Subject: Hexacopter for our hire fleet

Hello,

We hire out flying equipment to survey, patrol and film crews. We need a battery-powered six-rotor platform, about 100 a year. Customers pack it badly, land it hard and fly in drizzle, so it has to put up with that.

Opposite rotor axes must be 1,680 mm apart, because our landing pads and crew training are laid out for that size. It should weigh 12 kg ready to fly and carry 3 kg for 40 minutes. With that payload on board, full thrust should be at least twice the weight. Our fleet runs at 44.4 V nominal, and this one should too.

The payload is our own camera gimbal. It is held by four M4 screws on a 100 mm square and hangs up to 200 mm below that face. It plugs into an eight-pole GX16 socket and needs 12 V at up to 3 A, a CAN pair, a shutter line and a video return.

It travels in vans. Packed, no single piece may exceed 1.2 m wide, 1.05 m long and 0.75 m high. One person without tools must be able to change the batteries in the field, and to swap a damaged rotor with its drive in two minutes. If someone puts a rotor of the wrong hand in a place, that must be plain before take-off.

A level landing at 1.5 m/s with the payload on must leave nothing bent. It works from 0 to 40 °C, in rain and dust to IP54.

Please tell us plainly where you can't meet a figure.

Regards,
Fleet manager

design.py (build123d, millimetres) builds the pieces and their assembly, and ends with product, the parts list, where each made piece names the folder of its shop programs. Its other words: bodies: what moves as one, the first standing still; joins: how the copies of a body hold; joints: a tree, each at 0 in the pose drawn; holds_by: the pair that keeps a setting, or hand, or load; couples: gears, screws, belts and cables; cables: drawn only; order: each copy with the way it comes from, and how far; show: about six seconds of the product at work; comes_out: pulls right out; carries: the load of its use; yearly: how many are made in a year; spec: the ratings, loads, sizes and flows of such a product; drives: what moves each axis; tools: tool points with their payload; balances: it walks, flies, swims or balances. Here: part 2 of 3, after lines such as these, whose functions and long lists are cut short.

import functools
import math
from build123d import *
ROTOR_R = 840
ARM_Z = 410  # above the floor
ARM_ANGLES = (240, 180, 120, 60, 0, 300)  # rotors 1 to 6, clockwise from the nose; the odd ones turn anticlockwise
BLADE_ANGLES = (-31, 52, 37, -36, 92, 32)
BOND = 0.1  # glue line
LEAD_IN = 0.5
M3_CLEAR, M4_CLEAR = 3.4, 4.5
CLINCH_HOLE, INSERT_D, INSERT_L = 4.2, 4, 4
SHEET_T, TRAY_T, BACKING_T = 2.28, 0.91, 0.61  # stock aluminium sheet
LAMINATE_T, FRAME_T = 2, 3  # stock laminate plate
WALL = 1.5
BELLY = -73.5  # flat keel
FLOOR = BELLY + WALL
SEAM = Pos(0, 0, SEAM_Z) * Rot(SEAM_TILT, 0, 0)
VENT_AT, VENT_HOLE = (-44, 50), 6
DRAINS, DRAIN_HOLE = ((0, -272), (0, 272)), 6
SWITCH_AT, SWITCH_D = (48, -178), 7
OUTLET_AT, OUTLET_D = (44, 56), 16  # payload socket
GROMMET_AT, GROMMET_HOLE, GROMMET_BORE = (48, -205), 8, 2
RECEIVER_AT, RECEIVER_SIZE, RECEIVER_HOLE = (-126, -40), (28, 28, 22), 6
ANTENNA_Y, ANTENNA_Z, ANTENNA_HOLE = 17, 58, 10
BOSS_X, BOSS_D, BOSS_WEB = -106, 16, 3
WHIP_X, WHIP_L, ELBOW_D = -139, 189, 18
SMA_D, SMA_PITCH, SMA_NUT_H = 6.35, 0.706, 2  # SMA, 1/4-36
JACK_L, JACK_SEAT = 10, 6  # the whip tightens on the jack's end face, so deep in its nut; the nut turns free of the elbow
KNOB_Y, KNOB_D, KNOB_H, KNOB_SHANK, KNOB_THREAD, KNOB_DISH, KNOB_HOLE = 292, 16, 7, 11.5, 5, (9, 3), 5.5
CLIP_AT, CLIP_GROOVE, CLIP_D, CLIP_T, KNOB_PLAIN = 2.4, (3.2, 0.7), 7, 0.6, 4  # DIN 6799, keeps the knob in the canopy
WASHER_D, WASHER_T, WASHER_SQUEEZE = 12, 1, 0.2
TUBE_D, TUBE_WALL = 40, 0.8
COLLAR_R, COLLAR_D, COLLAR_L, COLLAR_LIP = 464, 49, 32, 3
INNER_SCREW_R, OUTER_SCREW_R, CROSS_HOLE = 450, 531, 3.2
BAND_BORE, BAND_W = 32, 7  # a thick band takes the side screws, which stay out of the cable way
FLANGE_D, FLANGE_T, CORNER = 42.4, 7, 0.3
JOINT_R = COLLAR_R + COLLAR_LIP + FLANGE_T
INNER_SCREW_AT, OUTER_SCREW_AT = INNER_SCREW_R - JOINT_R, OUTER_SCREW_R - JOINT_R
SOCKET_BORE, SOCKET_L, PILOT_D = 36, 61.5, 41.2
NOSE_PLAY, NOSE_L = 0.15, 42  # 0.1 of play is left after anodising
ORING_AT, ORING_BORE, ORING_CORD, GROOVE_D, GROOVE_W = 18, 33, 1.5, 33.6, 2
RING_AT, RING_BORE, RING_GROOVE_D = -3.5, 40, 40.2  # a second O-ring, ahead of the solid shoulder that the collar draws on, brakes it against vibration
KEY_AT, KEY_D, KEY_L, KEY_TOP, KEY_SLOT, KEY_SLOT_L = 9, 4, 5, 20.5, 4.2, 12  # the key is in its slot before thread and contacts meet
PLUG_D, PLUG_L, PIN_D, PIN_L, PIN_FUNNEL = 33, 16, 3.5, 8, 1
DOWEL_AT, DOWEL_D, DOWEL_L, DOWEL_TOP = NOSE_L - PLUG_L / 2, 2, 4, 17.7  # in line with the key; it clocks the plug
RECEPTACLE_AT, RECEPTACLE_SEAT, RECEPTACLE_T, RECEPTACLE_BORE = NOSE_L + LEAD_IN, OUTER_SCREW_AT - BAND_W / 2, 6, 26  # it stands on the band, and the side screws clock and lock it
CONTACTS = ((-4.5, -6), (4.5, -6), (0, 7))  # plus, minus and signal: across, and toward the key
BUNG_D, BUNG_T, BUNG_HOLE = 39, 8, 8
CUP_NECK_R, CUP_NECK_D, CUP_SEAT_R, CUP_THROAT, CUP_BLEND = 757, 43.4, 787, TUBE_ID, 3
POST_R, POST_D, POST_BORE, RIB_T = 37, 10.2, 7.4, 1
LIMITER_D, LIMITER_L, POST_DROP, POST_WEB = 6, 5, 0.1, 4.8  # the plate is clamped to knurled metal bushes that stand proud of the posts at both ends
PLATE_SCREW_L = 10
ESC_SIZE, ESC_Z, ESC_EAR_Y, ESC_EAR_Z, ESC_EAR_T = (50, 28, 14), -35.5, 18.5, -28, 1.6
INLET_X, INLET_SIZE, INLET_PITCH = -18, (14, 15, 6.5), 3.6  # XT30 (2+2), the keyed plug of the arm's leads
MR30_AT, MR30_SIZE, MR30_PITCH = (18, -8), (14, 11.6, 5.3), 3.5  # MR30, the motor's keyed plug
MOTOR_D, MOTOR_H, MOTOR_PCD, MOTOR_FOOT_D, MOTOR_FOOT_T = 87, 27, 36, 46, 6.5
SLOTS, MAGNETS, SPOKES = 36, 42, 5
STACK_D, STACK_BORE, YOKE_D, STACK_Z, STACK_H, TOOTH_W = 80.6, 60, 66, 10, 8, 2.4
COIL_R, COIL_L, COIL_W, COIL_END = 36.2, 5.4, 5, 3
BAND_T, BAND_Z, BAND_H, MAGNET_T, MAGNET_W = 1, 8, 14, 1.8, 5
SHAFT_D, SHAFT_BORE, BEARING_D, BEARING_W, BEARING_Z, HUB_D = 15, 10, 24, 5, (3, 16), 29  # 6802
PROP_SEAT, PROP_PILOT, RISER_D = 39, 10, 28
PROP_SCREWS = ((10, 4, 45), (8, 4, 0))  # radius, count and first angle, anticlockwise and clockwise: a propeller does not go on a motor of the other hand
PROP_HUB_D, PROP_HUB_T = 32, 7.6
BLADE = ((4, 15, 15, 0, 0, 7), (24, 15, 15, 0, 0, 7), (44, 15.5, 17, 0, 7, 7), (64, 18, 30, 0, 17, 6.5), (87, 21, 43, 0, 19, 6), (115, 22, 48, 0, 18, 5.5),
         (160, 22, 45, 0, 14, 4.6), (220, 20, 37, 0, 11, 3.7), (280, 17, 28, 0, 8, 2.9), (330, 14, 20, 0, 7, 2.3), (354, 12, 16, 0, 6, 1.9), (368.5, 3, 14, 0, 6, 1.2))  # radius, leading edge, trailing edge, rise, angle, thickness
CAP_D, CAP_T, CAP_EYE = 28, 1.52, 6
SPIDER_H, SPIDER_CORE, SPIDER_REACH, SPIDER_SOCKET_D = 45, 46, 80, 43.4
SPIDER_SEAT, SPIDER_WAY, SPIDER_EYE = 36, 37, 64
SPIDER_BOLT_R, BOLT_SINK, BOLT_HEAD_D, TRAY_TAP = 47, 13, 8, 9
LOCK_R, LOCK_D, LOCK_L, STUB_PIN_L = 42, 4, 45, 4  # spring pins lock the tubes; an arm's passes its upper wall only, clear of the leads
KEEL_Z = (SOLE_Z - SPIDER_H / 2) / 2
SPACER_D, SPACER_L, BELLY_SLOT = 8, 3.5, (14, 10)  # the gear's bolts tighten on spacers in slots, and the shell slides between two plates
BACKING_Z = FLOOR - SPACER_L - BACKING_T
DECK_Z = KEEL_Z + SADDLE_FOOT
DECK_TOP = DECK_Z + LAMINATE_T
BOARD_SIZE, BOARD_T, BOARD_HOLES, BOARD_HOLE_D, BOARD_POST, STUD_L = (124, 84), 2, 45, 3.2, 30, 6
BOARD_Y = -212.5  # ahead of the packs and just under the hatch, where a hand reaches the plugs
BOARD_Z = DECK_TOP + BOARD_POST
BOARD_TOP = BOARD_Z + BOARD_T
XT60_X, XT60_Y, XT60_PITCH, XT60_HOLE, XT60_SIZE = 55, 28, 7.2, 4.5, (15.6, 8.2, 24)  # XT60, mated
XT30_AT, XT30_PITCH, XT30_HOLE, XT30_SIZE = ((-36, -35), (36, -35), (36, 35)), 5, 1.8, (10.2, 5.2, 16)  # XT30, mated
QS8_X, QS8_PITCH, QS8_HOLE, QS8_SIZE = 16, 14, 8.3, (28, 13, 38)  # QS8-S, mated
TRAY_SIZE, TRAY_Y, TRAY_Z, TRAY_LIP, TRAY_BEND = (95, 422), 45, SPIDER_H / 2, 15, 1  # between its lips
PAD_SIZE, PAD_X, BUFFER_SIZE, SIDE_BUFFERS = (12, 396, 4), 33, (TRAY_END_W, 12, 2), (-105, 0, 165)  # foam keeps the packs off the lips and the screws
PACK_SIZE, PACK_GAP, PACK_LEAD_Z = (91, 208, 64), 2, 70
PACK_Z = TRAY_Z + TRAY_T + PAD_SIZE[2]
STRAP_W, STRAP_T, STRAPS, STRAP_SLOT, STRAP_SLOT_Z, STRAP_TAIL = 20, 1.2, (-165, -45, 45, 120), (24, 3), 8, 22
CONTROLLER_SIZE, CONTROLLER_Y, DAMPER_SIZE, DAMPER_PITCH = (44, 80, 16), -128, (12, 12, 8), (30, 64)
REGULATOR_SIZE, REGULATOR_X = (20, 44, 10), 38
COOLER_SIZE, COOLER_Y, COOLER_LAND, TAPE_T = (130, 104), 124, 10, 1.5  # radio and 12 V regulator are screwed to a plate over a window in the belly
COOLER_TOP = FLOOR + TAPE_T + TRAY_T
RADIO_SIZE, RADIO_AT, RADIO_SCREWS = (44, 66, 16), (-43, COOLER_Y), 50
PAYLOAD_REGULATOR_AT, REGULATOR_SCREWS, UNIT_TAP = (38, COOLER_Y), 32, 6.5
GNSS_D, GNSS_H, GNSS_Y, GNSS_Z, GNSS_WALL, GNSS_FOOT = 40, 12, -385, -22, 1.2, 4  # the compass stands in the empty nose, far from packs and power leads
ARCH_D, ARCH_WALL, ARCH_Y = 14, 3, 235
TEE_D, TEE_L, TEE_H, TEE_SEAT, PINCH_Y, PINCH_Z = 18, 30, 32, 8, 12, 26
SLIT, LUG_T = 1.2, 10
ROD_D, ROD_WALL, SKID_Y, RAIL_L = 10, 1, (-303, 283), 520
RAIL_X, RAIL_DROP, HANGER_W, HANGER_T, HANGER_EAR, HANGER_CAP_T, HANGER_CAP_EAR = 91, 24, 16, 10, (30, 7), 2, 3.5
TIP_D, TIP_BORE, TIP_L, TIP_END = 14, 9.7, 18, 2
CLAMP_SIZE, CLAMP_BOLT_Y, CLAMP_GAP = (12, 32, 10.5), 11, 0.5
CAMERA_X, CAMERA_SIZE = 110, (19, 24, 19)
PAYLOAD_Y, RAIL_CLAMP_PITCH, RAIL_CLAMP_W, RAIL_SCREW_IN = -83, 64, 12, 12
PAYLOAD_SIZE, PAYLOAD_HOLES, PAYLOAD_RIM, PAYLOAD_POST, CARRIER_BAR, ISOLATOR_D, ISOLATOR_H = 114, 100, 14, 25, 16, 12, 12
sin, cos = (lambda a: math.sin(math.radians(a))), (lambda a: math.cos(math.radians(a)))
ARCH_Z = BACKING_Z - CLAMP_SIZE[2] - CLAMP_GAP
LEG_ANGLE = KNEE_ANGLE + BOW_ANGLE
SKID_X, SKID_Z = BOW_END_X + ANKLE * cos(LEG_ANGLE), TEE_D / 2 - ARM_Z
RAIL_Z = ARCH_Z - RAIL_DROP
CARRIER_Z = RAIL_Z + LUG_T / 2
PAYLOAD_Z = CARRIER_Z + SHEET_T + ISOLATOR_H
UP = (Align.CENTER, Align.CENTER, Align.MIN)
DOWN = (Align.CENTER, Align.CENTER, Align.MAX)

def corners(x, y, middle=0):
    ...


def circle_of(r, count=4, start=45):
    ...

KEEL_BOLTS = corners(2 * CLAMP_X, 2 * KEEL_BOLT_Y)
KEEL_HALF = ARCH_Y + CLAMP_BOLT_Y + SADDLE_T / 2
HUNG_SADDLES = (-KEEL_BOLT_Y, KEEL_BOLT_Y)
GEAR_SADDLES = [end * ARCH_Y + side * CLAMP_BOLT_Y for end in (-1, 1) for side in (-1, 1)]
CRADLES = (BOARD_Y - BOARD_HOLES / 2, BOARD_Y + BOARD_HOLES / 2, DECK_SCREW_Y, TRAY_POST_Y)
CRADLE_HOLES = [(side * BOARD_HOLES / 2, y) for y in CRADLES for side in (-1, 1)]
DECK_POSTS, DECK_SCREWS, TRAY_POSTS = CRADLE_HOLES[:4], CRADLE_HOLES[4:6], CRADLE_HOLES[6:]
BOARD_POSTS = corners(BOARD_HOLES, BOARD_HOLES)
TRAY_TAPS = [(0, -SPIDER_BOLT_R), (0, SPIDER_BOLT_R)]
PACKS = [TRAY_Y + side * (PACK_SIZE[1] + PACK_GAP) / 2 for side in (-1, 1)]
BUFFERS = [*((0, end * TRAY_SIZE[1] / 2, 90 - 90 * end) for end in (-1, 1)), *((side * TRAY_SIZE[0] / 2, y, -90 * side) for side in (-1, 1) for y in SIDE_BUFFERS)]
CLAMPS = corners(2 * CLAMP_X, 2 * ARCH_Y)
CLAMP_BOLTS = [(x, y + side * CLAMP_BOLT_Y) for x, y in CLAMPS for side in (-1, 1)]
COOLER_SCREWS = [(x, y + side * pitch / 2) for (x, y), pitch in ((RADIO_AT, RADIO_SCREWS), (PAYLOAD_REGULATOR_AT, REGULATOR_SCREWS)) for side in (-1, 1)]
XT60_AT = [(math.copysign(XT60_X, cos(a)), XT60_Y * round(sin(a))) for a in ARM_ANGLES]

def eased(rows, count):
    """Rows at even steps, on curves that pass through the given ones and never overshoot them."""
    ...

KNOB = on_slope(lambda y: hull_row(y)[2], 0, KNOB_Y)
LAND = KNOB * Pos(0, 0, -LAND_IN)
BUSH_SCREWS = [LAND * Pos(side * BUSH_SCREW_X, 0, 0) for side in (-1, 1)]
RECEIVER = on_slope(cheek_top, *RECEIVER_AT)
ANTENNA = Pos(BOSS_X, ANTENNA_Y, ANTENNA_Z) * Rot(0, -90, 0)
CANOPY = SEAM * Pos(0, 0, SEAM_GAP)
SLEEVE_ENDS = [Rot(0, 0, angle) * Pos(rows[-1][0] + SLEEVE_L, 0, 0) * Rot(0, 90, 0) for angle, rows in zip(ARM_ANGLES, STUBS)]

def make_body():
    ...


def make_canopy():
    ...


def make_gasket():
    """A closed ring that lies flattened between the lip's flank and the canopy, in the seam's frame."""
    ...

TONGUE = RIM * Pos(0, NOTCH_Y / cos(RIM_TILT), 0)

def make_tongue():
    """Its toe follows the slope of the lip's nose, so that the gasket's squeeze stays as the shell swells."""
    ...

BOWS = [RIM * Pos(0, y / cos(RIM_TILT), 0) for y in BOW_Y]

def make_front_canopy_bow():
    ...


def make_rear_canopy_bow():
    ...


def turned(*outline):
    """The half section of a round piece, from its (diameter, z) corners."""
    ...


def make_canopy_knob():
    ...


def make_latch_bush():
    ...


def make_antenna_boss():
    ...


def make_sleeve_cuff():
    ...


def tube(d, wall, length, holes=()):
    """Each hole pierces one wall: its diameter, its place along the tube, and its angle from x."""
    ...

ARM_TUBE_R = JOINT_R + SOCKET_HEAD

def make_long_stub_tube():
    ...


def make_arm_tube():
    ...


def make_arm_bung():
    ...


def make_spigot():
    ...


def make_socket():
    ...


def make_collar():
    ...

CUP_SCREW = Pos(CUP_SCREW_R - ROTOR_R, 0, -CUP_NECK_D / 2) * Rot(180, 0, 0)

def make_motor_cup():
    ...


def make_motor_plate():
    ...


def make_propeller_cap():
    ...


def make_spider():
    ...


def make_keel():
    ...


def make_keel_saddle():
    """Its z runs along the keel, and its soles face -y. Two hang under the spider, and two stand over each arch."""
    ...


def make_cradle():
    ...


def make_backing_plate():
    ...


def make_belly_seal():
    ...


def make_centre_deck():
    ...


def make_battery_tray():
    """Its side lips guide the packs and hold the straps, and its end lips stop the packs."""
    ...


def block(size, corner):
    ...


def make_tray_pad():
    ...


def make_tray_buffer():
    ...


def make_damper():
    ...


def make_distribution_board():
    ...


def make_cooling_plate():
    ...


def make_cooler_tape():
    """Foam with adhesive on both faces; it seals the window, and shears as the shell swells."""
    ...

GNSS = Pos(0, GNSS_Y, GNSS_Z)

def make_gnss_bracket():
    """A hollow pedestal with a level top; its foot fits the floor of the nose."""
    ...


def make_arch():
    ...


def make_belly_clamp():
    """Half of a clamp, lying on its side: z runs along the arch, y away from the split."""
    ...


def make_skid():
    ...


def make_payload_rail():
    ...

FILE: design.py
def rod_bore(play, length):
    """What a skid or rail along y takes out of a fitting, with a lead-in at each end."""
    d, end = ROD_D + 2 * play, length / 2
    half = turned((0, -end), (d + 2 * LEAD_IN, -end), (d, LEAD_IN - end), (d, end - LEAD_IN), (d + 2 * LEAD_IN, end), (0, end))
    return Rot(90, 0, 0) * revolve(half, Axis.Z)


def pinch_holes():
    """What a pinch screw along z takes out of a slit lug: a clearance hole above, an insert's seat below."""
    with BuildPart(mode=Mode.PRIVATE) as holes:
        Cylinder(M3_CLEAR / 2, LUG_T, align=UP)
        Cylinder(INSERT_D / 2, LUG_T / 2, align=DOWN)
    return holes.part


PINCH = Pos(0, PINCH_Y, PINCH_Z) * Rot(0, 90, 0)


def make_skid_tee():
    holes, bore = PINCH * pinch_holes(), rod_bore(2 * BOND, TEE_L)
    with BuildPart() as tee:
        Cylinder(TEE_D / 2, TEE_L, rotation=(90, 0, 90))
        Cylinder(TEE_D / 2 + 0.4, TEE_H, align=UP)
        with BuildSketch(Plane.YZ):
            with Locations((PINCH_Y / 2 + 2, PINCH_Z)):
                RectangleRounded(PINCH_Y + 5, 2 * (TEE_H - PINCH_Z), 4)
        extrude(amount=LUG_T / 2, both=True)
        add(bore, mode=Mode.SUBTRACT)
        with Locations((0, 0, TEE_H)):
            Cylinder(ARCH_D / 2 + 0.05, TEE_H - TEE_SEAT, align=DOWN, mode=Mode.SUBTRACT)
            Cone(ARCH_D / 2 + 0.05, ARCH_D / 2 + LEAD_IN, LEAD_IN, align=DOWN, mode=Mode.SUBTRACT)
            Box(SLIT, TEE_L, TEE_H - TEE_SEAT - 4, align=(Align.CENTER, Align.MIN, Align.MAX), mode=Mode.SUBTRACT)
        add(holes, mode=Mode.SUBTRACT)
    return tee.part


def make_rail_hanger():
    """It is clamped to the arch, which is left undrilled."""
    (long, high), top, bore = HANGER_EAR, RAIL_DROP - CLAMP_GAP, rod_bore(2 * BOND, HANGER_W)
    with BuildPart() as hanger:
        with BuildSketch(Plane.YZ):
            Rectangle(HANGER_W, top, align=(Align.CENTER, Align.MIN))
            with Locations((0, top)):
                Rectangle(long, high, align=(Align.CENTER, Align.MAX))
            with Locations((0, RAIL_DROP)):
                Circle(ARCH_D / 2, mode=Mode.SUBTRACT)
        extrude(amount=HANGER_T / 2, both=True)
        Cylinder(HANGER_W / 2, HANGER_W, rotation=(90, 0, 0))
        add(bore, mode=Mode.SUBTRACT)
        with Locations((0, -CLAMP_BOLT_Y, top - high), (0, CLAMP_BOLT_Y, top - high)):
            Cylinder(INSERT_D / 2, INSERT_L, align=UP, mode=Mode.SUBTRACT)
            Cylinder(M3_CLEAR / 2, high, align=UP, mode=Mode.SUBTRACT)
    return hanger.part


def make_hanger_cap():
    with BuildPart() as cap:
        with BuildSketch(Plane.YZ):
            Circle(ARCH_D / 2 + HANGER_CAP_T)
            Rectangle(HANGER_EAR[0], 2 * (CLAMP_GAP + HANGER_CAP_EAR))
            Circle(ARCH_D / 2, mode=Mode.SUBTRACT)
            with Locations((0, CLAMP_GAP)):
                Rectangle(2 * HANGER_EAR[0], ARCH_D, align=(Align.CENTER, Align.MAX), mode=Mode.SUBTRACT)
        extrude(amount=HANGER_T / 2, both=True)
        with GridLocations(0, 2 * CLAMP_BOLT_Y, 1, 2):
            Cylinder(M3_CLEAR / 2, ARCH_D, mode=Mode.SUBTRACT)
    return cap.part


def make_rail_clamp():
    holes = [Pos(-RAIL_SCREW_IN, 0, 0) * pinch_holes(), rod_bore(BOND / 2, RAIL_CLAMP_W)]
    with BuildPart() as clamp:
        with BuildSketch(Plane.XZ):
            Circle(HANGER_W / 2)
            Rectangle(RAIL_SCREW_IN + 4.5, LUG_T, align=(Align.MAX, Align.CENTER))
            Rectangle(2 * RAIL_SCREW_IN, SLIT, align=(Align.MAX, Align.CENTER), mode=Mode.SUBTRACT)
        extrude(amount=RAIL_CLAMP_W / 2, both=True)
        add(holes, mode=Mode.SUBTRACT)
    return clamp.part


def make_payload_carrier():
    reach = 2 * (RAIL_X - RAIL_SCREW_IN)
    with BuildPart() as carrier:
        with BuildSketch() as plan:
            Rectangle(PAYLOAD_HOLES + CARRIER_BAR / 2, RAIL_CLAMP_PITCH)
            with GridLocations(0, RAIL_CLAMP_PITCH, 1, 2):
                RectangleRounded(reach + 9, CARRIER_BAR, 4)
            fillet([v for v in plan.vertices() if abs(v.X) < PAYLOAD_SIZE / 2], 8)
            RectangleRounded(PAYLOAD_HOLES - CARRIER_BAR / 2, RAIL_CLAMP_PITCH - CARRIER_BAR, 8, mode=Mode.SUBTRACT)
            with Locations(*corners(reach, RAIL_CLAMP_PITCH), *corners(PAYLOAD_HOLES, RAIL_CLAMP_PITCH)):
                Circle(M3_CLEAR / 2, mode=Mode.SUBTRACT)
        extrude(amount=SHEET_T)
    return carrier.part


def make_payload_plate():
    """It stands on the isolators, over the carrier, and cannot fall. Its posts reach down past the carrier to the gimbal: four M4 on a square."""
    window = PAYLOAD_SIZE - 2 * PAYLOAD_RIM
    with BuildPart() as plate:
        with BuildSketch():
            RectangleRounded(PAYLOAD_SIZE, PAYLOAD_SIZE, 6)
            RectangleRounded(window, window, 10, mode=Mode.SUBTRACT)
            with GridLocations(PAYLOAD_HOLES, PAYLOAD_HOLES, 2, 2):
                Circle(M4_CLEAR / 2, mode=Mode.SUBTRACT)
            with GridLocations(PAYLOAD_HOLES, RAIL_CLAMP_PITCH, 2, 2):
                Circle(M3_CLEAR / 2, mode=Mode.SUBTRACT)
        extrude(amount=FRAME_T)
    return plate.part


# The bought motor

def make_motor_base():
    with BuildPart() as base:
        Cylinder(MOTOR_FOOT_D / 2, MOTOR_FOOT_T, align=UP)
        Cylinder(HUB_D / 2, BEARING_Z[1] + BEARING_W, align=UP)
        with BuildSketch(Plane.XY.offset(STACK_Z)):
            Circle(STACK_BORE / 2)
            Circle(STACK_BORE / 2 - 2, mode=Mode.SUBTRACT)
            with PolarLocations(0, 3):
                Rectangle(STACK_BORE - 2, 3)
        extrude(amount=STACK_H)
        Cylinder(BEARING_D / 2 - 1.2, 2 * MOTOR_H, mode=Mode.SUBTRACT)
        Cylinder(BEARING_D / 2, BEARING_Z[0] + BEARING_W, align=UP, mode=Mode.SUBTRACT)
        with Locations((0, 0, BEARING_Z[1])):
            Cylinder(BEARING_D / 2, BEARING_W, align=UP, mode=Mode.SUBTRACT)
        with PolarLocations(MOTOR_PCD / 2, 4, 45):
            Cylinder(2, MOTOR_FOOT_T, align=UP, mode=Mode.SUBTRACT)
    return base.part


def make_motor_stator():
    with BuildPart() as stack:
        with BuildSketch(Plane.XY.offset(STACK_Z)):
            Circle(YOKE_D / 2)
            with PolarLocations(STACK_D / 2 - 0.1, SLOTS):
                Rectangle((STACK_D - STACK_BORE) / 2 - 1, TOOTH_W, align=(Align.MAX, Align.CENTER))
                Rectangle(1, COIL_W, align=(Align.MAX, Align.CENTER))
            Circle(STACK_BORE / 2, mode=Mode.SUBTRACT)
        extrude(amount=STACK_H)
    return stack.part


def make_motor_winding():
    with BuildPart(mode=Mode.PRIVATE) as coil:
        with BuildSketch(Plane.YZ):
            SlotOverall(STACK_H + 2 * COIL_END, COIL_W, rotation=90)
            Rectangle(TOOTH_W, STACK_H, mode=Mode.SUBTRACT)
        extrude(amount=COIL_L / 2, both=True)
    with BuildPart() as winding:
        with BuildSketch(Plane.XY.offset(STACK_Z - 2)):  # the ring of phase wires under the yoke
            Circle(YOKE_D / 2 + 1)
            Circle(STACK_BORE / 2 + 0.5, mode=Mode.SUBTRACT)
        extrude(amount=1.5)
        with Locations((0, 0, STACK_Z + STACK_H / 2)):
            with PolarLocations(COIL_R, SLOTS):
                add(coil.part)
    return winding.part


def make_motor_rotor():
    with BuildPart() as rotor:
        with BuildSketch(Plane.XY.offset(BAND_Z)):
            Circle(MOTOR_D / 2)
            Circle(MOTOR_D / 2 - BAND_T, mode=Mode.SUBTRACT)
        extrude(amount=BAND_H)
        with BuildSketch(Plane.XY.offset(STACK_Z - 1)):
            with PolarLocations(MOTOR_D / 2 - BAND_T - MAGNET_T, MAGNETS):
                Rectangle(MAGNET_T + BAND_T / 2, MAGNET_W, align=(Align.MIN, Align.CENTER))
        extrude(amount=STACK_H + 2)
    return rotor.part


def motor_bell(screws):
    rim = BAND_Z + BAND_H
    with BuildPart() as bell:
        revolve(turned((SHAFT_D, rim), (RISER_D, rim), (RISER_D, MOTOR_H - 3), (MOTOR_D - 7, MOTOR_H - 4), (MOTOR_D - 7, rim), (MOTOR_D, rim), (MOTOR_D, MOTOR_H - 2), (MOTOR_D - 3, MOTOR_H - 1),
                       (RISER_D + 6, MOTOR_H + 1), (RISER_D, MOTOR_H + 4), (RISER_D, PROP_SEAT), (PROP_PILOT, PROP_SEAT), (PROP_PILOT, PROP_SEAT + 3), (0, PROP_SEAT + 3), (0, MOTOR_H + 1), (SHAFT_D, MOTOR_H + 1)), Axis.Z)
        with BuildSketch(Plane.XY.offset(rim)) as windows:
            Circle(MOTOR_D / 2 - 4)
            Circle(MOTOR_FOOT_D / 2, mode=Mode.SUBTRACT)
            with PolarLocations(MOTOR_D / 4, SPOKES):
                Rectangle(MOTOR_D / 2, 8, mode=Mode.SUBTRACT)
            fillet(windows.vertices(), 3)
        extrude(amount=PROP_SEAT - rim, mode=Mode.SUBTRACT)
        with Locations(*((x, y, PROP_SEAT) for x, y in circle_of(*screws))):
            Cylinder(1.5, 9, align=DOWN, mode=Mode.SUBTRACT)
    return bell.part


def make_motor_shaft():
    foot = BEARING_Z[0]
    with BuildPart() as shaft:
        revolve(turned((SHAFT_BORE, foot - 1.5), (SHAFT_D + 2.5, foot - 1.5), (SHAFT_D + 2.5, foot), (SHAFT_D, foot), (SHAFT_D, BEARING_Z[1] + BEARING_W), (SHAFT_D + 2.5, BEARING_Z[1] + BEARING_W),
                       (SHAFT_D + 2.5, BAND_Z + BAND_H), (SHAFT_D, BAND_Z + BAND_H), (SHAFT_D, MOTOR_H + 1), (SHAFT_BORE, MOTOR_H + 1)), Axis.Z)
    return shaft.part


def make_bearing_inner_ring():
    return tube(17.9, (17.9 - SHAFT_D) / 2, BEARING_W)


def make_bearing_outer_ring():
    return tube(BEARING_D, (BEARING_D - 18.3) / 2, BEARING_W)


# Other bought units

def aerofoil(r, lead, trail, rise, angle, thick):
    """A blade's section at radius r: an oval at the hub that turns into a cambered foil."""
    foil, points = min(r / 85, 1) ** 2, []
    for k in range(17):
        along, s = (1 - cos(22.5 * k)) / 2, sin(22.5 * k)
        y = -trail + (lead + trail) * along
        z = thick / 2 * s * ((1 - foil) * (1.35 - 0.35 * s * s) + foil * (0.62 + 0.62 * along + 0.55 * s))
        points.append((r, y, PROP_HUB_T / 2 + rise + z + (y - lead / 2) * sin(angle) / cos(angle)))
    return Wire([Edge.make_spline(side, parameters=list(range(9))) for side in (points[:9], points[8:])])


@functools.cache
def make_anticlockwise_propeller(screws=PROP_SCREWS[0]):
    with BuildPart() as propeller:
        Cylinder(PROP_HUB_D / 2, PROP_HUB_T, align=UP)
        with PolarLocations(0, 2):
            add(Solid.make_loft([aerofoil(*row) for row in eased(BLADE, 22)]))
        Cylinder(PROP_PILOT / 2, PROP_HUB_T, align=UP, mode=Mode.SUBTRACT)
        with PolarLocations(*screws):
            Cylinder(CROSS_HOLE / 2, PROP_HUB_T, align=UP, mode=Mode.SUBTRACT)
    return propeller.part


def make_clockwise_propeller():
    return mirror(make_anticlockwise_propeller(PROP_SCREWS[1]), Plane.XZ)


def make_speed_controller():
    long, wide, high = ESC_SIZE
    with BuildPart() as esc:
        add(block(ESC_SIZE, 3))
        with BuildSketch(Plane.XY.offset(ESC_EAR_Z - ESC_Z)):
            SlotOverall(2 * ESC_EAR_Y + 8, 8, rotation=90)
            with Locations((0, ESC_EAR_Y), (0, -ESC_EAR_Y)):
                Circle(CROSS_HOLE / 2, mode=Mode.SUBTRACT)
        extrude(amount=ESC_EAR_T)
        with Locations((*MR30_AT, high)):
            Box(*MR30_SIZE, align=UP)
        with Locations((INLET_X, 0, high)):
            Box(*INLET_SIZE, align=UP)
        with GridLocations(0, 4, 1, 6):  # cooling fins
            Box(long, 2, 3, align=UP, mode=Mode.SUBTRACT)
    return esc.part


def make_arm_plug():
    with BuildPart() as plug:
        Cylinder(PLUG_D / 2 - BOND, PLUG_L, align=DOWN)
        chamfer(plug.edges().sort_by(Axis.Z)[0], CORNER)
        with Locations(*((-up, across) for across, up in CONTACTS)):
            CounterSinkHole(PIN_D / 2 + 0.05, PIN_D / 2 + PIN_FUNNEL, depth=PIN_L + 1)
        with Locations((DOWEL_L - DOWEL_TOP + 2 * BOND, 0, 0)):  # keyway
            Box(DOWEL_L, DOWEL_D + BOND, PLUG_L, align=(Align.MAX, Align.CENTER, Align.MAX), mode=Mode.SUBTRACT)
    return plug.part


def make_arm_receptacle():
    shoulder, end, head, tail = RECEPTACLE_SEAT - RECEPTACLE_AT, SOCKET_L - RECEPTACLE_AT, SOCKET_BORE - 2 * BOND, BAND_BORE - 2 * BOND
    with BuildPart() as receptacle:
        revolve(turned((0, 0), (head, 0), (head, shoulder - CORNER), (head - 2 * CORNER, shoulder), (tail, shoulder), (tail, end - LEAD_IN), (tail - 2 * LEAD_IN, end),
                       (RECEPTACLE_BORE, end), (RECEPTACLE_BORE, RECEPTACLE_T), (0, RECEPTACLE_T)), Axis.Z)
        with Locations(*((-up, across) for across, up in CONTACTS)):
            Cylinder(PIN_D / 2, PIN_L, align=DOWN)
        chamfer(receptacle.edges().group_by(Axis.Z)[0], LEAD_IN)
        with Locations((0, 0, OUTER_SCREW_AT - RECEPTACLE_AT)):  # for the tips of the side screws
            Cylinder(CROSS_HOLE / 2, TUBE_D, rotation=(90, 0, 0), mode=Mode.SUBTRACT)
    return receptacle.part


def mated(size):
    """A socket with its keyed plug pushed in."""
    long, wide, high = size
    with BuildPart() as pair:
        with BuildSketch() as plan:
            Rectangle(long, wide)
            chamfer(plan.vertices().group_by(Axis.X)[0], wide / 4)
        extrude(amount=high)
        with BuildSketch(Plane.XY.offset(high * 0.65)):
            Rectangle(long + 1, wide + 1)
            Rectangle(long - 1, wide - 1, mode=Mode.SUBTRACT)
        extrude(amount=0.6, mode=Mode.SUBTRACT)
    return pair.part


def make_arm_power_plug():
    return mated(XT60_SIZE)


def make_regulator_plug():
    return mated(XT30_SIZE)


def make_battery_plug():
    return mated(QS8_SIZE)


def cased(size, corner, edge):
    with BuildPart() as case:
        add(block(size, corner))
        fillet(case.edges().group_by(Axis.Z)[-1], edge)
    return case.part


def make_battery():
    with BuildPart() as pack:
        Box(*PACK_SIZE, align=UP)
        fillet(pack.edges().group_by(Axis.Z)[-1].filter_by(Axis.Y), 4)
    return pack.part


def make_battery_strap():
    """Each half is sewn round the bar over its slot in the tray, and they close on top of the pack."""
    top, low, outside = PACK_Z - TRAY_Z + PACK_SIZE[2], STRAP_SLOT_Z - STRAP_T / 2, TRAY_SIZE[0] / 2 + TRAY_T
    with BuildPart() as strap:
        with BuildSketch(Plane.XZ):
            with Locations((0, low)):
                Rectangle(2 * (outside + STRAP_T), STRAP_TAIL, align=(Align.CENTER, Align.MIN))
            with Locations((0, low + STRAP_T)):
                Rectangle(2 * outside, STRAP_TAIL, align=(Align.CENTER, Align.MIN), mode=Mode.SUBTRACT)
            RectangleRounded(PACK_SIZE[0] + 2 * STRAP_T, 2 * (top + STRAP_T), 4 + STRAP_T)
            RectangleRounded(PACK_SIZE[0], 2 * top, 4, mode=Mode.SUBTRACT)
            with Locations((0, low)):
                Rectangle(2 * PACK_SIZE[0], 2 * top, align=(Align.CENTER, Align.MAX), mode=Mode.SUBTRACT)
        extrude(amount=STRAP_W / 2, both=True)
    return strap.part


def make_flight_controller():
    with BuildPart() as unit:
        add(cased(CONTROLLER_SIZE, 4, 1.5))
        with Locations((0, 0, CONTROLLER_SIZE[2])):  # sockets
            with GridLocations(10, 14, 4, 5):
                Box(7, 4, 0.8, align=DOWN, mode=Mode.SUBTRACT)
    return unit.part


def make_regulator():
    return cased(REGULATOR_SIZE, 2, 1)


def base_cooled(case, pitch):
    """A unit with two tapped holes in its metal base."""
    with BuildPart() as unit:
        add(case)
        with GridLocations(0, pitch, 1, 2):
            Cylinder(1.5, UNIT_TAP, align=UP, mode=Mode.SUBTRACT)
    return unit.part


def make_payload_regulator():
    return base_cooled(make_regulator(), REGULATOR_SCREWS)


def make_data_radio():
    return base_cooled(cased(RADIO_SIZE, 3, 1.5), RADIO_SCREWS)


def make_control_receiver():
    return cased(RECEIVER_SIZE, 2, 1)


def make_gnss_receiver():
    with BuildPart() as puck:
        Cylinder(GNSS_D / 2, GNSS_H, align=UP)
        fillet(puck.edges().sort_by(Axis.Z)[-1], 5)
    return puck.part


def make_pilot_camera():
    wide, long, high = CAMERA_SIZE
    with BuildPart() as camera:
        with Locations((0, -2, 4)):
            Box(wide, long, high)
        fillet(camera.edges(), 1.5)
        with Locations((0, -2 - long / 2, 7)):
            Cylinder(4, 2, rotation=(90, 0, 0), align=UP)
        with BuildSketch(Plane.YZ):
            with Locations((0, -ARCH_D / 2)):
                SlotCenterToCenter(ARCH_D, ARCH_D + 2 * BOND, rotation=90)
        extrude(amount=wide, both=True, mode=Mode.SUBTRACT)
    return camera.part


def hexagon(across_flats):
    with BuildSketch(mode=Mode.PRIVATE) as flats:
        RegularPolygon(across_flats / 2, 6, major_radius=False)
    return flats.sketch


def nut(across_flats, high, thread):
    with BuildPart() as part:
        extrude(hexagon(across_flats), high)
        Cylinder(thread / 2, high, align=UP, mode=Mode.SUBTRACT)
    return part.part


def make_antenna_jack():
    with BuildPart() as jack:
        with Locations((0, 0, -BOSS_WEB)):
            Cylinder(SMA_D / 2, BOSS_WEB + JACK_L, align=UP)
            Cylinder(4.5, 2, align=DOWN)
            Cylinder(2.5, 12, align=DOWN)
    return jack.part


def make_antenna_nut():
    return nut(8, SMA_NUT_H, SMA_D)


WHIP = Pos(BOSS_X - JACK_L + JACK_SEAT, ANTENNA_Y, ANTENNA_Z)


def make_whip_antenna():
    reach = WHIP.position.X - WHIP_X
    with BuildPart() as whip:
        Cylinder(ELBOW_D / 2, reach + ELBOW_D / 2, rotation=(0, -90, 0), align=UP)
        fillet(whip.edges().filter_by(GeomType.CIRCLE), 4)
        add(Pos(-reach, 0, 0) * revolve(turned((0, 0), (13, 0), (12, WHIP_L * 0.6), (6, WHIP_L * 0.85), (5, WHIP_L - 1), (3, WHIP_L), (0, WHIP_L)), Axis.Z, mode=Mode.PRIVATE))
        Cylinder(SMA_D / 2, JACK_SEAT, rotation=(0, -90, 0), align=UP, mode=Mode.SUBTRACT)
    return whip.part


def make_arming_switch():
    with BuildPart() as switch:
        revolve(turned((0, -14), (9.5, -14), (9.5, -WALL), (SWITCH_D, -WALL), (SWITCH_D, 3), (4, 3), (4, 8), (0, 8)), Axis.Z)
        with Locations((0, 0, -14)):
            Box(6, 0.6, 5.1, align=DOWN)
    return switch.part


def make_switch_nut():
    return nut(10, 1.8, SWITCH_D)


def make_payload_socket():
    with BuildPart() as outlet:
        revolve(turned((0, -14), (OUTLET_D, -14), (OUTLET_D, 0), (20, 0), (20, 2), (OUTLET_D, 2), (OUTLET_D, 8), (13, 8), (13, 1), (0, 1)), Axis.Z)
    return outlet.part


def make_payload_socket_nut():
    return nut(19, 3, OUTLET_D)


def grommet(hole, bore, wall):
    with BuildPart() as sleeve:
        revolve(turned((bore, -1.5), (hole + 3, -1.5), (hole + 3, 0), (hole, 0), (hole, wall), (hole + 1, wall), (hole, wall + 1.5), (bore, wall + 1.5)), Axis.Z)
    return sleeve.part


def make_belly_drain():
    with BuildPart() as drain:
        revolve(turned((0, -6), (2, -6), (DRAIN_HOLE, -1), (DRAIN_HOLE + 3, -1), (DRAIN_HOLE + 3, 0), (DRAIN_HOLE, 0), (DRAIN_HOLE, WALL), (DRAIN_HOLE + 1, WALL), (DRAIN_HOLE, WALL + 0.6),
                       (DRAIN_HOLE - 2, WALL + 0.6), (DRAIN_HOLE - 2, -1), (0, -5)), Axis.Z)
    return drain.part


def make_knob_washer():
    return tube(WASHER_D, (WASHER_D - KNOB_THREAD) / 2, WASHER_T)


def make_vent():
    with BuildPart() as patch:
        Cylinder(VENT_HOLE + 2, 0.4, align=UP)
    return patch.part


def make_red_tip():
    with BuildPart() as tip:
        with Locations((0, 0, TIP_END)):
            Cylinder(TIP_D / 2, TIP_L, align=DOWN)
        fillet(tip.edges().sort_by(Axis.Z)[-1], 3)
        Cylinder(TIP_BORE / 2, TIP_L, align=DOWN, mode=Mode.SUBTRACT)
    return tip.part


def make_isolator():
    with BuildPart() as bobbin:
        waist = ISOLATOR_D - 3
        revolve(turned((3, 0), (ISOLATOR_D, 0), (ISOLATOR_D, 2), (waist, ISOLATOR_H / 2), (ISOLATOR_D, ISOLATOR_H - 2), (ISOLATOR_D, ISOLATOR_H), (3, ISOLATOR_H),
                       (3, ISOLATOR_H - 5), (0, ISOLATOR_H - 5), (0, 5), (3, 5)), Axis.Z)
    return bobbin.part


def o_ring(bore):
    with BuildPart() as seal:
        Torus((bore + ORING_CORD) / 2, ORING_CORD / 2)
    return seal.part


# Fasteners

def button_screw(d, length):
    head_d, head_h, key = {3: (5.7, 1.65, 2), 4: (7.6, 2.2, 2.5)}[d]
    with BuildPart() as screw:
        with BuildSketch(Plane.XZ):
            with BuildLine():
                Polyline((0.4 * head_d / 2 + 0.1, head_h), (0, head_h), (0, -length), (0.38 * d, -length), (d / 2, 0.12 * d - length), (d / 2, 0), (head_d / 2, 0), (head_d / 2, 0.15 * head_h))
                RadiusArc((head_d / 2, 0.15 * head_h), (0.4 * head_d / 2 + 0.1, head_h), -0.6 * head_d)
            make_face()
        revolve(axis=Axis.Z)
        extrude(Pos(0, 0, head_h) * hexagon(key), -0.6 * head_h, mode=Mode.SUBTRACT)
    return screw.part


def cap_screw(d, length):
    head_d, key = {3: (5.5, 2.5), 4: (7, 3)}[d]
    with BuildPart() as screw:
        revolve(turned((0, -length), (0.76 * d, -length), (d, 0.12 * d - length), (d, 0), (head_d, 0), (head_d, 0.9 * d), (0.9 * head_d, d), (0, d)), Axis.Z)
        extrude(Pos(0, 0, d) * hexagon(key), -0.55 * d, mode=Mode.SUBTRACT)
    return screw.part


def make_plate_screw():
    with BuildPart() as screw:
        add(button_screw(3, PLATE_SCREW_L))
        Cylinder(6.9 / 2, 0.6, align=UP)
    return screw.part


def tapping_screw(length):
    with BuildPart() as screw:
        revolve(turned((0, -length), (0.6, -length), (2.9, 2.3 - length), (2.9, 0), (5.5, 0), (5.5, 1.4), (3.6, 2.4), (0, 2.4)), Axis.Z)
        with Locations((0, 0, 2.4)):
            with PolarLocations(0, 2, 0, 180):
                Box(2.8, 0.6, 1.3, align=DOWN, mode=Mode.SUBTRACT)
    return screw.part


def make_plate_nut():
    with BuildPart() as part:
        revolve(turned((3, -0.9), (CLINCH_HOLE, -0.9), (CLINCH_HOLE, 0), (6.3, 0), (6.3, 1.5), (3, 1.5)), Axis.Z)
    return part.part


def standoff(length):
    """A stud below, and a tapped hole above."""
    with BuildPart() as post:
        extrude(hexagon(5.5), length)
        Cylinder(1.5, STUD_L, align=DOWN)
        with Locations((0, 0, length)):
            Cylinder(1.5, 10, align=DOWN, mode=Mode.SUBTRACT)
    return post.part


def make_knob_clip():
    with BuildPart() as clip:
        with BuildSketch():
            Circle(CLIP_D / 2)
            Circle(CLIP_GROOVE[0] / 2, mode=Mode.SUBTRACT)
            Rectangle(CLIP_D, 0.9 * CLIP_GROOVE[0], align=(Align.MIN, Align.CENTER), mode=Mode.SUBTRACT)
        extrude(amount=CLIP_T)
    return clip.part

def make_insert():
    with BuildPart() as insert:
        Cylinder(INSERT_D / 2, INSERT_L, align=DOWN)
        Cylinder(1.5, INSERT_L, align=DOWN, mode=Mode.SUBTRACT)
    return insert.part


def dowel(d, length):
    with BuildPart() as pin:
        Cylinder(d / 2, length, align=UP)
        chamfer(pin.edges().filter_by(GeomType.CIRCLE), d / 10)
    return pin.part


# Places

CENTRE = Pos(0, 0, ARM_Z)
FLIP = Rot(180, 0, 0)
ARMS = [CENTRE * Rot(0, 0, angle) for angle in ARM_ANGLES]
KEYS = [arm * Rot(180 * (k % 2), 0, 0) for k, arm in enumerate(ARMS)]  # a clockwise arm has its key below, and does not go upright on an anticlockwise stub
CUPS = [arm * Pos(ROTOR_R, 0, 0) for arm in ARMS]
MOTORS = [cup * Pos(0, 0, SHEET_T) for cup in CUPS]
BELLS = [motor * Rot(0, 0, blade - angle) for motor, blade, angle in zip(MOTORS, BLADE_ANGLES, ARM_ANGLES)]
SADDLES = [CENTRE * Pos(0, y, KEEL_Z) * Rot(turn, 0, 0) * Rot(0, 180 * (turn * y < 0), 0) for turn, places in ((-90, HUNG_SADDLES), (90, GEAR_SADDLES)) for y in places]
TEES = [CENTRE * Pos(x, y, SKID_Z) * Rot(0, math.copysign(90 - LEG_ANGLE, -x), 0) * Rot(0, 0, 180 * (y > 0)) for x, y in corners(2 * SKID_X, 2 * ARCH_Y)]
HANGERS = [CENTRE * Pos(x, y, RAIL_Z) for x, y in corners(2 * RAIL_X, 2 * ARCH_Y)]
RAIL_CLAMPS = [CENTRE * Pos(x, y, RAIL_Z) * Rot(0, 0, 180 * (x < 0)) for x, y in corners(2 * RAIL_X, RAIL_CLAMP_PITCH, PAYLOAD_Y)]
TIPS = [CENTRE * Pos(side * x, y, z) * Rot(math.copysign(90, -y), 0, 0) for x, ends, z in ((SKID_X, SKID_Y, SKID_Z), (RAIL_X, (-RAIL_L / 2, RAIL_L / 2), RAIL_Z)) for y in ends for side in (-1, 1)]
HANGER_SCREWS = [hanger * Pos(0, side * CLAMP_BOLT_Y, RAIL_DROP) for hanger in HANGERS for side in (-1, 1)]
ISOLATORS, PAYLOAD_POSTS = corners(PAYLOAD_HOLES, RAIL_CLAMP_PITCH, PAYLOAD_Y), corners(PAYLOAD_HOLES, PAYLOAD_HOLES, PAYLOAD_Y)
KNOB_SEAT = CENTRE * KNOB * Pos(0, 0, WASHER_T - WASHER_SQUEEZE)
BOARD = CENTRE * Pos(0, BOARD_Y, BOARD_TOP)
SIDE_SCREWS = [[arm * Pos(r, side * TUBE_D / 2, 0) * Rot(-side * 90, 0, 0) for arm in ARMS for side in (1, -1)] for r in (INNER_SCREW_R, OUTER_SCREW_R)]


def at(x, y, z):
    return CENTRE * Pos(x, y, z)


def along(arm, r):
    """On an arm's axis at radius r, with z pointing outward and x down."""
    return arm * Pos(r, 0, 0) * Rot(0, 90, 0)


def copies(piece, places):
    return [place * piece for place in places]


if __name__ == "__main__":
    assembly = Compound(children=[
        CENTRE * make_body(),  # Body-1
        CENTRE * CANOPY * make_canopy(),  # Canopy-1
        CENTRE * SEAM * make_gasket(),  # Gasket-1
        CENTRE * TONGUE * make_tongue(),  # Tongue-1
        CENTRE * BOWS[0] * make_front_canopy_bow(),  # Front canopy bow-1
        CENTRE * BOWS[1] * make_rear_canopy_bow(),  # Rear canopy bow-1
        CENTRE * KNOB * Pos(0, 0, -WASHER_SQUEEZE) * make_knob_washer(),  # Knob washer-1
        KNOB_SEAT * make_canopy_knob(),  # Canopy knob-1
        KNOB_SEAT * Pos(0, 0, -CLIP_AT - CLIP_T) * make_knob_clip(),  # Knob clip-1
        CENTRE * LAND * Pos(0, 0, -WALL) * make_latch_bush(),  # Latch bush-1
        *copies(button_screw(3, 6), [CENTRE * place for place in BUSH_SCREWS]),  # Bush screw
        CENTRE * ANTENNA * make_antenna_boss(),  # Antenna boss-1
        CENTRE * ANTENNA * make_antenna_jack(),  # Antenna jack-1
        CENTRE * ANTENNA * make_antenna_nut(),  # Antenna nut-1
        CENTRE * WHIP * make_whip_antenna(),  # Whip antenna-1
        CENTRE * RECEIVER * make_control_receiver(),  # Control receiver-1
        CENTRE * make_spider(),  # Spider-1
        at(0, -KEEL_HALF, KEEL_Z) * Rot(-90, 0, 0) * make_keel(),  # Keel-1
        *copies(make_keel_saddle(), SADDLES),  # Keel saddle
        *copies(cap_screw(4, 40), [at(x, y, SPIDER_H / 2 - BOLT_SINK) for x, y in KEEL_BOLTS]),  # Keel bolt
        *copies(tube(LOCK_D, 0.5, LOCK_L), [saddle * Rot(0, 90, 0) * Pos(0, 0, -LOCK_L / 2) for saddle in SADDLES]),  # Spring pin
        *copies(tube(LOCK_D, 0.5, STUB_PIN_L), [arm * Pos(LOCK_R, 0, SPIDER_H / 2 - STUB_PIN_L) for arm in ARMS]),  # Stub pin
        *copies(make_cradle(), [at(0, y, KEEL_Z) for y in CRADLES]),  # Cradle
        *copies(make_long_stub_tube(), [along(arm, SPIDER_SEAT) for arm in ARMS]),  # Long stub tube
        *copies(make_sleeve_cuff(), [CENTRE * end for end in SLEEVE_ENDS]),  # Sleeve cuff
        *copies(make_spigot(), [along(key, JOINT_R) for key in KEYS]),  # Spigot
        *copies(dowel(KEY_D, KEY_L), [key * Pos(JOINT_R + KEY_AT, 0, KEY_TOP - KEY_L) for key in KEYS]),  # Key pin
        *copies(dowel(DOWEL_D, DOWEL_L), [key * Pos(JOINT_R + DOWEL_AT, 0, DOWEL_TOP - DOWEL_L) for key in KEYS]),  # Plug dowel
        *copies(o_ring(ORING_BORE), [along(arm, JOINT_R + ORING_AT + GROOVE_W / 2) for arm in ARMS]),  # O-ring
        *copies(o_ring(RING_BORE), [along(arm, JOINT_R + RING_AT + GROOVE_W / 2) for arm in ARMS]),  # Collar ring
        *copies(make_arm_plug(), [along(key, JOINT_R + NOSE_L) for key in KEYS]),  # Arm plug
        *copies(make_collar(), [along(arm, COLLAR_R) for arm in ARMS]),  # Collar
        *copies(make_socket(), [along(key, JOINT_R) for key in KEYS]),  # Socket
        *copies(make_arm_receptacle(), [along(key, JOINT_R + RECEPTACLE_AT) for key in KEYS]),  # Arm receptacle
        *copies(button_screw(3, 4), SIDE_SCREWS[0]),  # Spigot screw
        *copies(button_screw(3, 6), SIDE_SCREWS[1]),  # Socket screw
        *copies(make_arm_tube(), [along(arm, ARM_TUBE_R) for arm in ARMS]),  # Arm tube
        *copies(make_arm_bung(), [along(arm, CUP_SEAT_R - BUNG_T) for arm in ARMS]),  # Arm bung
        *copies(make_motor_cup(), CUPS),  # Motor cup
        *copies(tapping_screw(6.5), [cup * CUP_SCREW for cup in CUPS]),  # Cup screw
        *copies(make_speed_controller(), [cup * Pos(0, 0, ESC_Z) for cup in CUPS]),  # Speed controller
        *copies(tapping_screw(9.5), [cup * Pos(0, side * ESC_EAR_Y, ESC_EAR_Z + ESC_EAR_T) for cup in CUPS for side in (-1, 1)]),  # Controller screw
        *copies(make_motor_plate(), CUPS),  # Motor plate
        *copies(make_plate_nut(), [cup * Pos(x, y, SHEET_T) for cup in CUPS for x, y in circle_of(POST_R)]),  # Plate nut
        *copies(tube(LIMITER_D, (LIMITER_D - CROSS_HOLE) / 2, LIMITER_L), [cup * Pos(x, y, -LIMITER_L) for cup in CUPS for x, y in circle_of(POST_R)]),  # Post bush
        *copies(make_plate_screw(), [cup * Pos(x, y, -LIMITER_L) * FLIP for cup in CUPS for x, y in circle_of(POST_R)]),  # Plate screw
        *copies(button_screw(4, 8), [cup * Pos(x, y, 0) * FLIP for cup in CUPS for x, y in circle_of(MOTOR_PCD / 2)]),  # Motor screw
        *copies(make_motor_base(), MOTORS),  # Motor base
        *copies(make_motor_stator(), MOTORS),  # Motor stator
        *copies(make_motor_winding(), MOTORS),  # Motor winding
        *copies(make_bearing_outer_ring(), [motor * Pos(0, 0, z) for motor in MOTORS for z in BEARING_Z]),  # Bearing outer ring
        *copies(make_bearing_inner_ring(), [bell * Pos(0, 0, z) for bell in BELLS for z in BEARING_Z]),  # Bearing inner ring
        *copies(make_motor_shaft(), BELLS),  # Motor shaft
        *copies(make_motor_rotor(), BELLS),  # Motor rotor
        *copies(motor_bell(PROP_SCREWS[0]), BELLS[0::2]),  # Anticlockwise motor bell
        *copies(motor_bell(PROP_SCREWS[1]), BELLS[1::2]),  # Clockwise motor bell
        *copies(make_anticlockwise_propeller(), [bell * Pos(0, 0, PROP_SEAT) for bell in BELLS[0::2]]),  # Anticlockwise propeller
        *copies(make_clockwise_propeller(), [bell * Pos(0, 0, PROP_SEAT) for bell in BELLS[1::2]]),  # Clockwise propeller
        *copies(make_propeller_cap(), [bell * Pos(0, 0, PROP_SEAT + PROP_HUB_T) for bell in BELLS]),  # Propeller cap
        *copies(button_screw(3, 16), [bell * Pos(x, y, PROP_SEAT + PROP_HUB_T + CAP_T) for k, bell in enumerate(BELLS) for x, y in circle_of(*PROP_SCREWS[k % 2])]),  # Propeller screw
        at(0, 0, DECK_Z) * make_centre_deck(),  # Centre deck-1
        *copies(standoff(BOARD_POST), [at(x, y, DECK_TOP) for x, y in DECK_POSTS]),  # Board standoff
        *copies(standoff(TRAY_Z - DECK_Z), [at(x, y, DECK_Z) for x, y in TRAY_POSTS]),  # Tray standoff
        *copies(button_screw(3, 6), [at(x, y, DECK_TOP) for x, y in DECK_SCREWS]),  # Deck screw
        at(0, BOARD_Y, BOARD_Z) * make_distribution_board(),  # Distribution board-1
        *copies(button_screw(3, 6), [BOARD * Pos(x, y, 0) for x, y in BOARD_POSTS]),  # Board screw
        *copies(make_arm_power_plug(), [BOARD * Pos(x, y, 0) * Rot(0, 0, math.copysign(90, -x)) for x, y in XT60_AT]),  # Arm power plug
        *copies(make_regulator_plug(), [BOARD * Pos(x, y, 0) for x, y in XT30_AT]),  # Regulator plug
        *copies(make_battery_plug(), [BOARD * Pos(side * QS8_X, 0, 0) for side in (-1, 1)]),  # Battery plug
        *copies(make_damper(), [at(x, y, DECK_TOP) for x, y in corners(*DAMPER_PITCH, CONTROLLER_Y)]),  # Damper
        at(0, CONTROLLER_Y, DECK_TOP + DAMPER_SIZE[2]) * make_flight_controller(),  # Flight controller-1
        *copies(make_regulator(), [at(side * REGULATOR_X, BOARD_Y, DECK_TOP) for side in (-1, 1)]),  # Avionics regulator
        at(0, COOLER_Y, FLOOR) * make_cooler_tape(),  # Cooler tape-1
        at(0, COOLER_Y, FLOOR + TAPE_T) * make_cooling_plate(),  # Cooling plate-1
        at(*PAYLOAD_REGULATOR_AT, COOLER_TOP) * make_payload_regulator(),  # Payload regulator-1
        at(*RADIO_AT, COOLER_TOP) * make_data_radio(),  # Data radio-1
        *copies(button_screw(3, 6), [at(x, y, FLOOR + TAPE_T) * FLIP for x, y in COOLER_SCREWS]),  # Cooler screw
        CENTRE * GNSS * make_gnss_bracket(),  # GNSS bracket-1
        CENTRE * GNSS * make_gnss_receiver(),  # GNSS receiver-1
        at(*SWITCH_AT, BELLY) * FLIP * make_arming_switch(),  # Arming switch-1
        at(*SWITCH_AT, BELLY) * FLIP * make_switch_nut(),  # Switch nut-1
        at(*OUTLET_AT, BELLY) * FLIP * make_payload_socket(),  # Payload socket-1
        at(*OUTLET_AT, FLOOR) * make_payload_socket_nut(),  # Payload socket nut-1
        at(*GROMMET_AT, BELLY) * grommet(GROMMET_HOLE, GROMMET_BORE, WALL),  # Grommet-1
        at(*VENT_AT, FLOOR) * make_vent(),  # Vent-1
        *copies(make_belly_drain(), [at(x, y, BELLY) for x, y in DRAINS]),  # Belly drain
        at(0, TRAY_Y, TRAY_Z) * make_battery_tray(),  # Battery tray-1
        *copies(button_screw(3, 8), [at(x, y, TRAY_Z + TRAY_T) for x, y in TRAY_TAPS + TRAY_POSTS]),  # Tray screw
        *copies(make_tray_pad(), [at(side * PAD_X, TRAY_Y, TRAY_Z + TRAY_T) for side in (-1, 1)]),  # Tray pad
        *copies(make_tray_buffer(), [at(x, TRAY_Y + y, TRAY_Z + TRAY_LIP - BUFFER_SIZE[1] / 2) * Rot(0, 0, turn) * Rot(90, 0, 0) for x, y, turn in BUFFERS]),  # Tray buffer
        *copies(make_battery(), [at(0, y, PACK_Z) for y in PACKS]),  # Battery
        *copies(make_battery_strap(), [at(0, TRAY_Y + y, TRAY_Z) for y in STRAPS]),  # Battery strap
        *copies(make_arch(), [at(0, side * ARCH_Y, ARCH_Z) for side in (-1, 1)]),  # Arch
        *copies(make_belly_clamp(), [at(x, y, ARCH_Z) * Rot(0, 0, 90) * Rot(turn, 0, 0) for turn in (90, -90) for x, y in CLAMPS]),  # Belly clamp
        *copies(tube(SPACER_D, (SPACER_D - M4_CLEAR) / 2, SPACER_L), [at(x, y, FLOOR - SPACER_L) for x, y in CLAMP_BOLTS]),  # Belly spacer
        *copies(make_backing_plate(), [at(x, y, z) for z in (FLOOR, BACKING_Z) for x, y in CLAMPS]),  # Backing plate
        *copies(make_belly_seal(), [at(x, y, FLOOR - SPACER_L) for x, y in CLAMPS]),  # Belly seal
        *copies(cap_screw(4, 35), [at(x, y, ARCH_Z - CLAMP_GAP - CLAMP_SIZE[2]) * FLIP for x, y in CLAMP_BOLTS]),  # Clamp bolt
        *copies(make_skid_tee(), TEES),  # Skid tee
        *copies(make_skid(), [at(side * SKID_X, SKID_Y[0], SKID_Z) * Rot(-90, 0, 0) for side in (-1, 1)]),  # Skid
        *copies(button_screw(3, 10), [tee * PINCH * Pos(0, 0, LUG_T / 2) for tee in TEES]),  # Tee screw
        *copies(make_rail_hanger(), HANGERS),  # Rail hanger
        *copies(make_hanger_cap(), [hanger * Pos(0, 0, RAIL_DROP) for hanger in HANGERS]),  # Hanger cap
        *copies(button_screw(3, 12), [place * Pos(0, 0, CLAMP_GAP + HANGER_CAP_EAR) for place in HANGER_SCREWS]),  # Hanger screw
        *copies(make_payload_rail(), [at(side * RAIL_X, -RAIL_L / 2, RAIL_Z) * Rot(-90, 0, 0) for side in (-1, 1)]),  # Payload rail
        *copies(make_red_tip(), TIPS),  # Red tip
        *copies(make_rail_clamp(), RAIL_CLAMPS),  # Rail clamp
        *copies(button_screw(3, 12), [clamp * Pos(-RAIL_SCREW_IN, 0, LUG_T / 2 + SHEET_T) for clamp in RAIL_CLAMPS]),  # Carrier screw
        *copies(make_insert(), [*(tee * PINCH * Pos(0, 0, -LUG_T / 2) * FLIP for tee in TEES), *(clamp * Pos(-RAIL_SCREW_IN, 0, -LUG_T / 2) * FLIP for clamp in RAIL_CLAMPS),
                                *(place * Pos(0, 0, -CLAMP_GAP - HANGER_EAR[1]) * FLIP for place in HANGER_SCREWS), *(at(x, y, DECK_Z) for x, y in CRADLE_HOLES)]),  # Insert
        at(0, PAYLOAD_Y, CARRIER_Z) * make_payload_carrier(),  # Payload carrier-1
        *copies(make_isolator(), [at(x, y, CARRIER_Z + SHEET_T) for x, y in ISOLATORS]),  # Isolator
        at(0, PAYLOAD_Y, PAYLOAD_Z) * make_payload_plate(),  # Payload plate-1
        *copies(button_screw(3, 6), [*(at(x, y, CARRIER_Z) * FLIP for x, y in ISOLATORS), *(at(x, y, PAYLOAD_Z + FRAME_T) for x, y in ISOLATORS)]),  # Isolator screw
        *copies(nut(7, PAYLOAD_POST, 4), [at(x, y, PAYLOAD_Z - PAYLOAD_POST) for x, y in PAYLOAD_POSTS]),  # Payload post
        *copies(button_screw(4, 12), [at(x, y, PAYLOAD_Z + FRAME_T) for x, y in PAYLOAD_POSTS]),  # Post screw
        at(CAMERA_X, -ARCH_Y, ARCH_Z) * make_pilot_camera(),  # Pilot camera-1
    ])


# Wiring

def lead(d, colour, body, place, *points):
    """A cable through these points, with its corners rounded to three and a half diameters."""
    spots = [(place * Pos(*p)).position for p in points]
    ways = [(b - a).normalized() for a, b in zip(spots, spots[1:])]
    through = [(spots[0], ways[0])]
    for corner, before, after in zip(spots[1:], ways, ways[1:]):
        half = before.get_angle(after) / 2
        back = 3.5 * d * sin(half) / cos(half)
        through += [(corner - before * back, before), (corner + after * back, after)]
    through.append((spots[-1], ways[-1]))
    return {"d": d, "finish": f"{colour} rubber", "through": [[body, [round(v, 2) for v in p], [round(v, 4) for v in way]] for p, way in through]}


AWG8, AWG14, AWG16, AWG20, SIGNAL, LOOM = 5.6, 3.4, 2.8, 1.8, 2, 2.6
CONTROLLER_TOP = DECK_TOP + DAMPER_SIZE[2] + CONTROLLER_SIZE[2]
RADIO_TOP, ESC_TOP, OUTLET_TOP = COOLER_TOP + RADIO_SIZE[2], ESC_Z + ESC_SIZE[2], BELLY + 14
PLUG_BACK, RECEPTACLE_BACK = JOINT_R + NOSE_L - PLUG_L, JOINT_R + RECEPTACLE_AT + RECEPTACLE_T
SPIDER_LANES, BUNG_LANES = ((-6, -6), (6, -6), (7, 6)), ((-1.8, -1), (1.8, -1), (0, 2))  # across and up, in the spider and through the bung
BILGE, OVER_KEEL = -66, -20  # heights at which leads run aft, and cross the keel


def port(column, row):
    """A socket on the flight controller: columns -2 to 2 from right to left, rows -2 to 2 from nose to tail."""
    return column * 10 - math.copysign(5, column), CONTROLLER_Y + 14 * row


def from_port(column, row, rise):
    return (*port(column, row), CONTROLLER_TOP), (*port(column, row), CONTROLLER_TOP + rise)


def on_arm(k, r, spot, twist=0):
    """A point in arm k, so far across and up, and turned about the tube's axis."""
    return tuple((Rot(0, 0, ARM_ANGLES[k]) * Rot(twist, 0, 0) * Pos(r, *spot)).position)


def arm_wiring(k):
    """From the board and the flight controller, along the keel and up into the spider; the leads of a clockwise arm make half a turn to its coupling."""
    side, row, body, flip = round(math.copysign(1, cos(ARM_ANGLES[k]))), round(sin(ARM_ANGLES[k])), f"arm {k + 1}", 180 * (k % 2)
    top, cables = BOARD_TOP + XT60_SIZE[2], []
    for contact, (d, colour) in enumerate(((AWG14, "red"), (AWG14, "black"), (SIGNAL, "white"))):
        if d == SIGNAL:
            y, z = port(2, -row)[1], KEEL_Z - 4 * row
            way = [*from_port(2 * side, -row, 7), (side * 31, y, CONTROLLER_TOP + 7), (side * 31, y, z), (side * 29, 12 * row, z)]
        else:
            step = side * (0.5 - contact)
            pin, z = BOARD_Y - XT60_Y * row - step * XT60_PITCH, KEEL_Z - 1 - 7 * row - 4 * step
            way = [(side * XT60_X, pin, top), (side * XT60_X, pin, top + 12), (side * 79, pin, top + 12), (side * 79, pin, z), (side * 36, -50, z), (side * 36, 11 * row + 4 * step, z)]
        spot, lane, inlet = CONTACTS[contact], BUNG_LANES[contact], (-INLET_PITCH, INLET_PITCH, 0)[contact]
        inward = [on_arm(k, 150, spot), *[on_arm(k, 280, spot, 90), on_arm(k, 420, spot, flip)] * (k % 2), on_arm(k, PLUG_BACK, spot, flip)]
        cables.append(lead(d, colour, "frame", CENTRE, *way, *(on_arm(k, r, SPIDER_LANES[contact]) for r in (8, 60)), *inward))
        outward = [on_arm(k, RECEPTACLE_BACK, spot, flip), on_arm(k, 560, spot, flip), *[on_arm(k, 640, spot, 90), on_arm(k, 720, spot)] * (k % 2), on_arm(k, 765, lane), on_arm(k, ROTOR_R - 45, lane)]
        down = [on_arm(k, ROTOR_R + x, (inlet, ESC_TOP + INLET_SIZE[2] / 2)) for x in (-34, INLET_X - INLET_SIZE[0] / 2)]
        cables.append(lead(d, colour, body, CENTRE, *outward, *down))
    coil, level = (YOKE_D / 2 - 1, SHEET_T + STACK_Z - 2), ESC_TOP + MR30_SIZE[2] / 2
    for phase, colour in enumerate(("blue", "black", "red")):  # long enough to be plugged in with the motor lying on the cup's rim
        x, y = -phase * MR30_PITCH, MR30_AT[1] + (1 - phase) * MR30_PITCH
        cables.append(lead(AWG16, colour, body, CUPS[k], (MR30_AT[0] - MR30_SIZE[0] / 2, y, level), (x, y, level), (x, coil[0], level), (x, *coil)))
    return cables
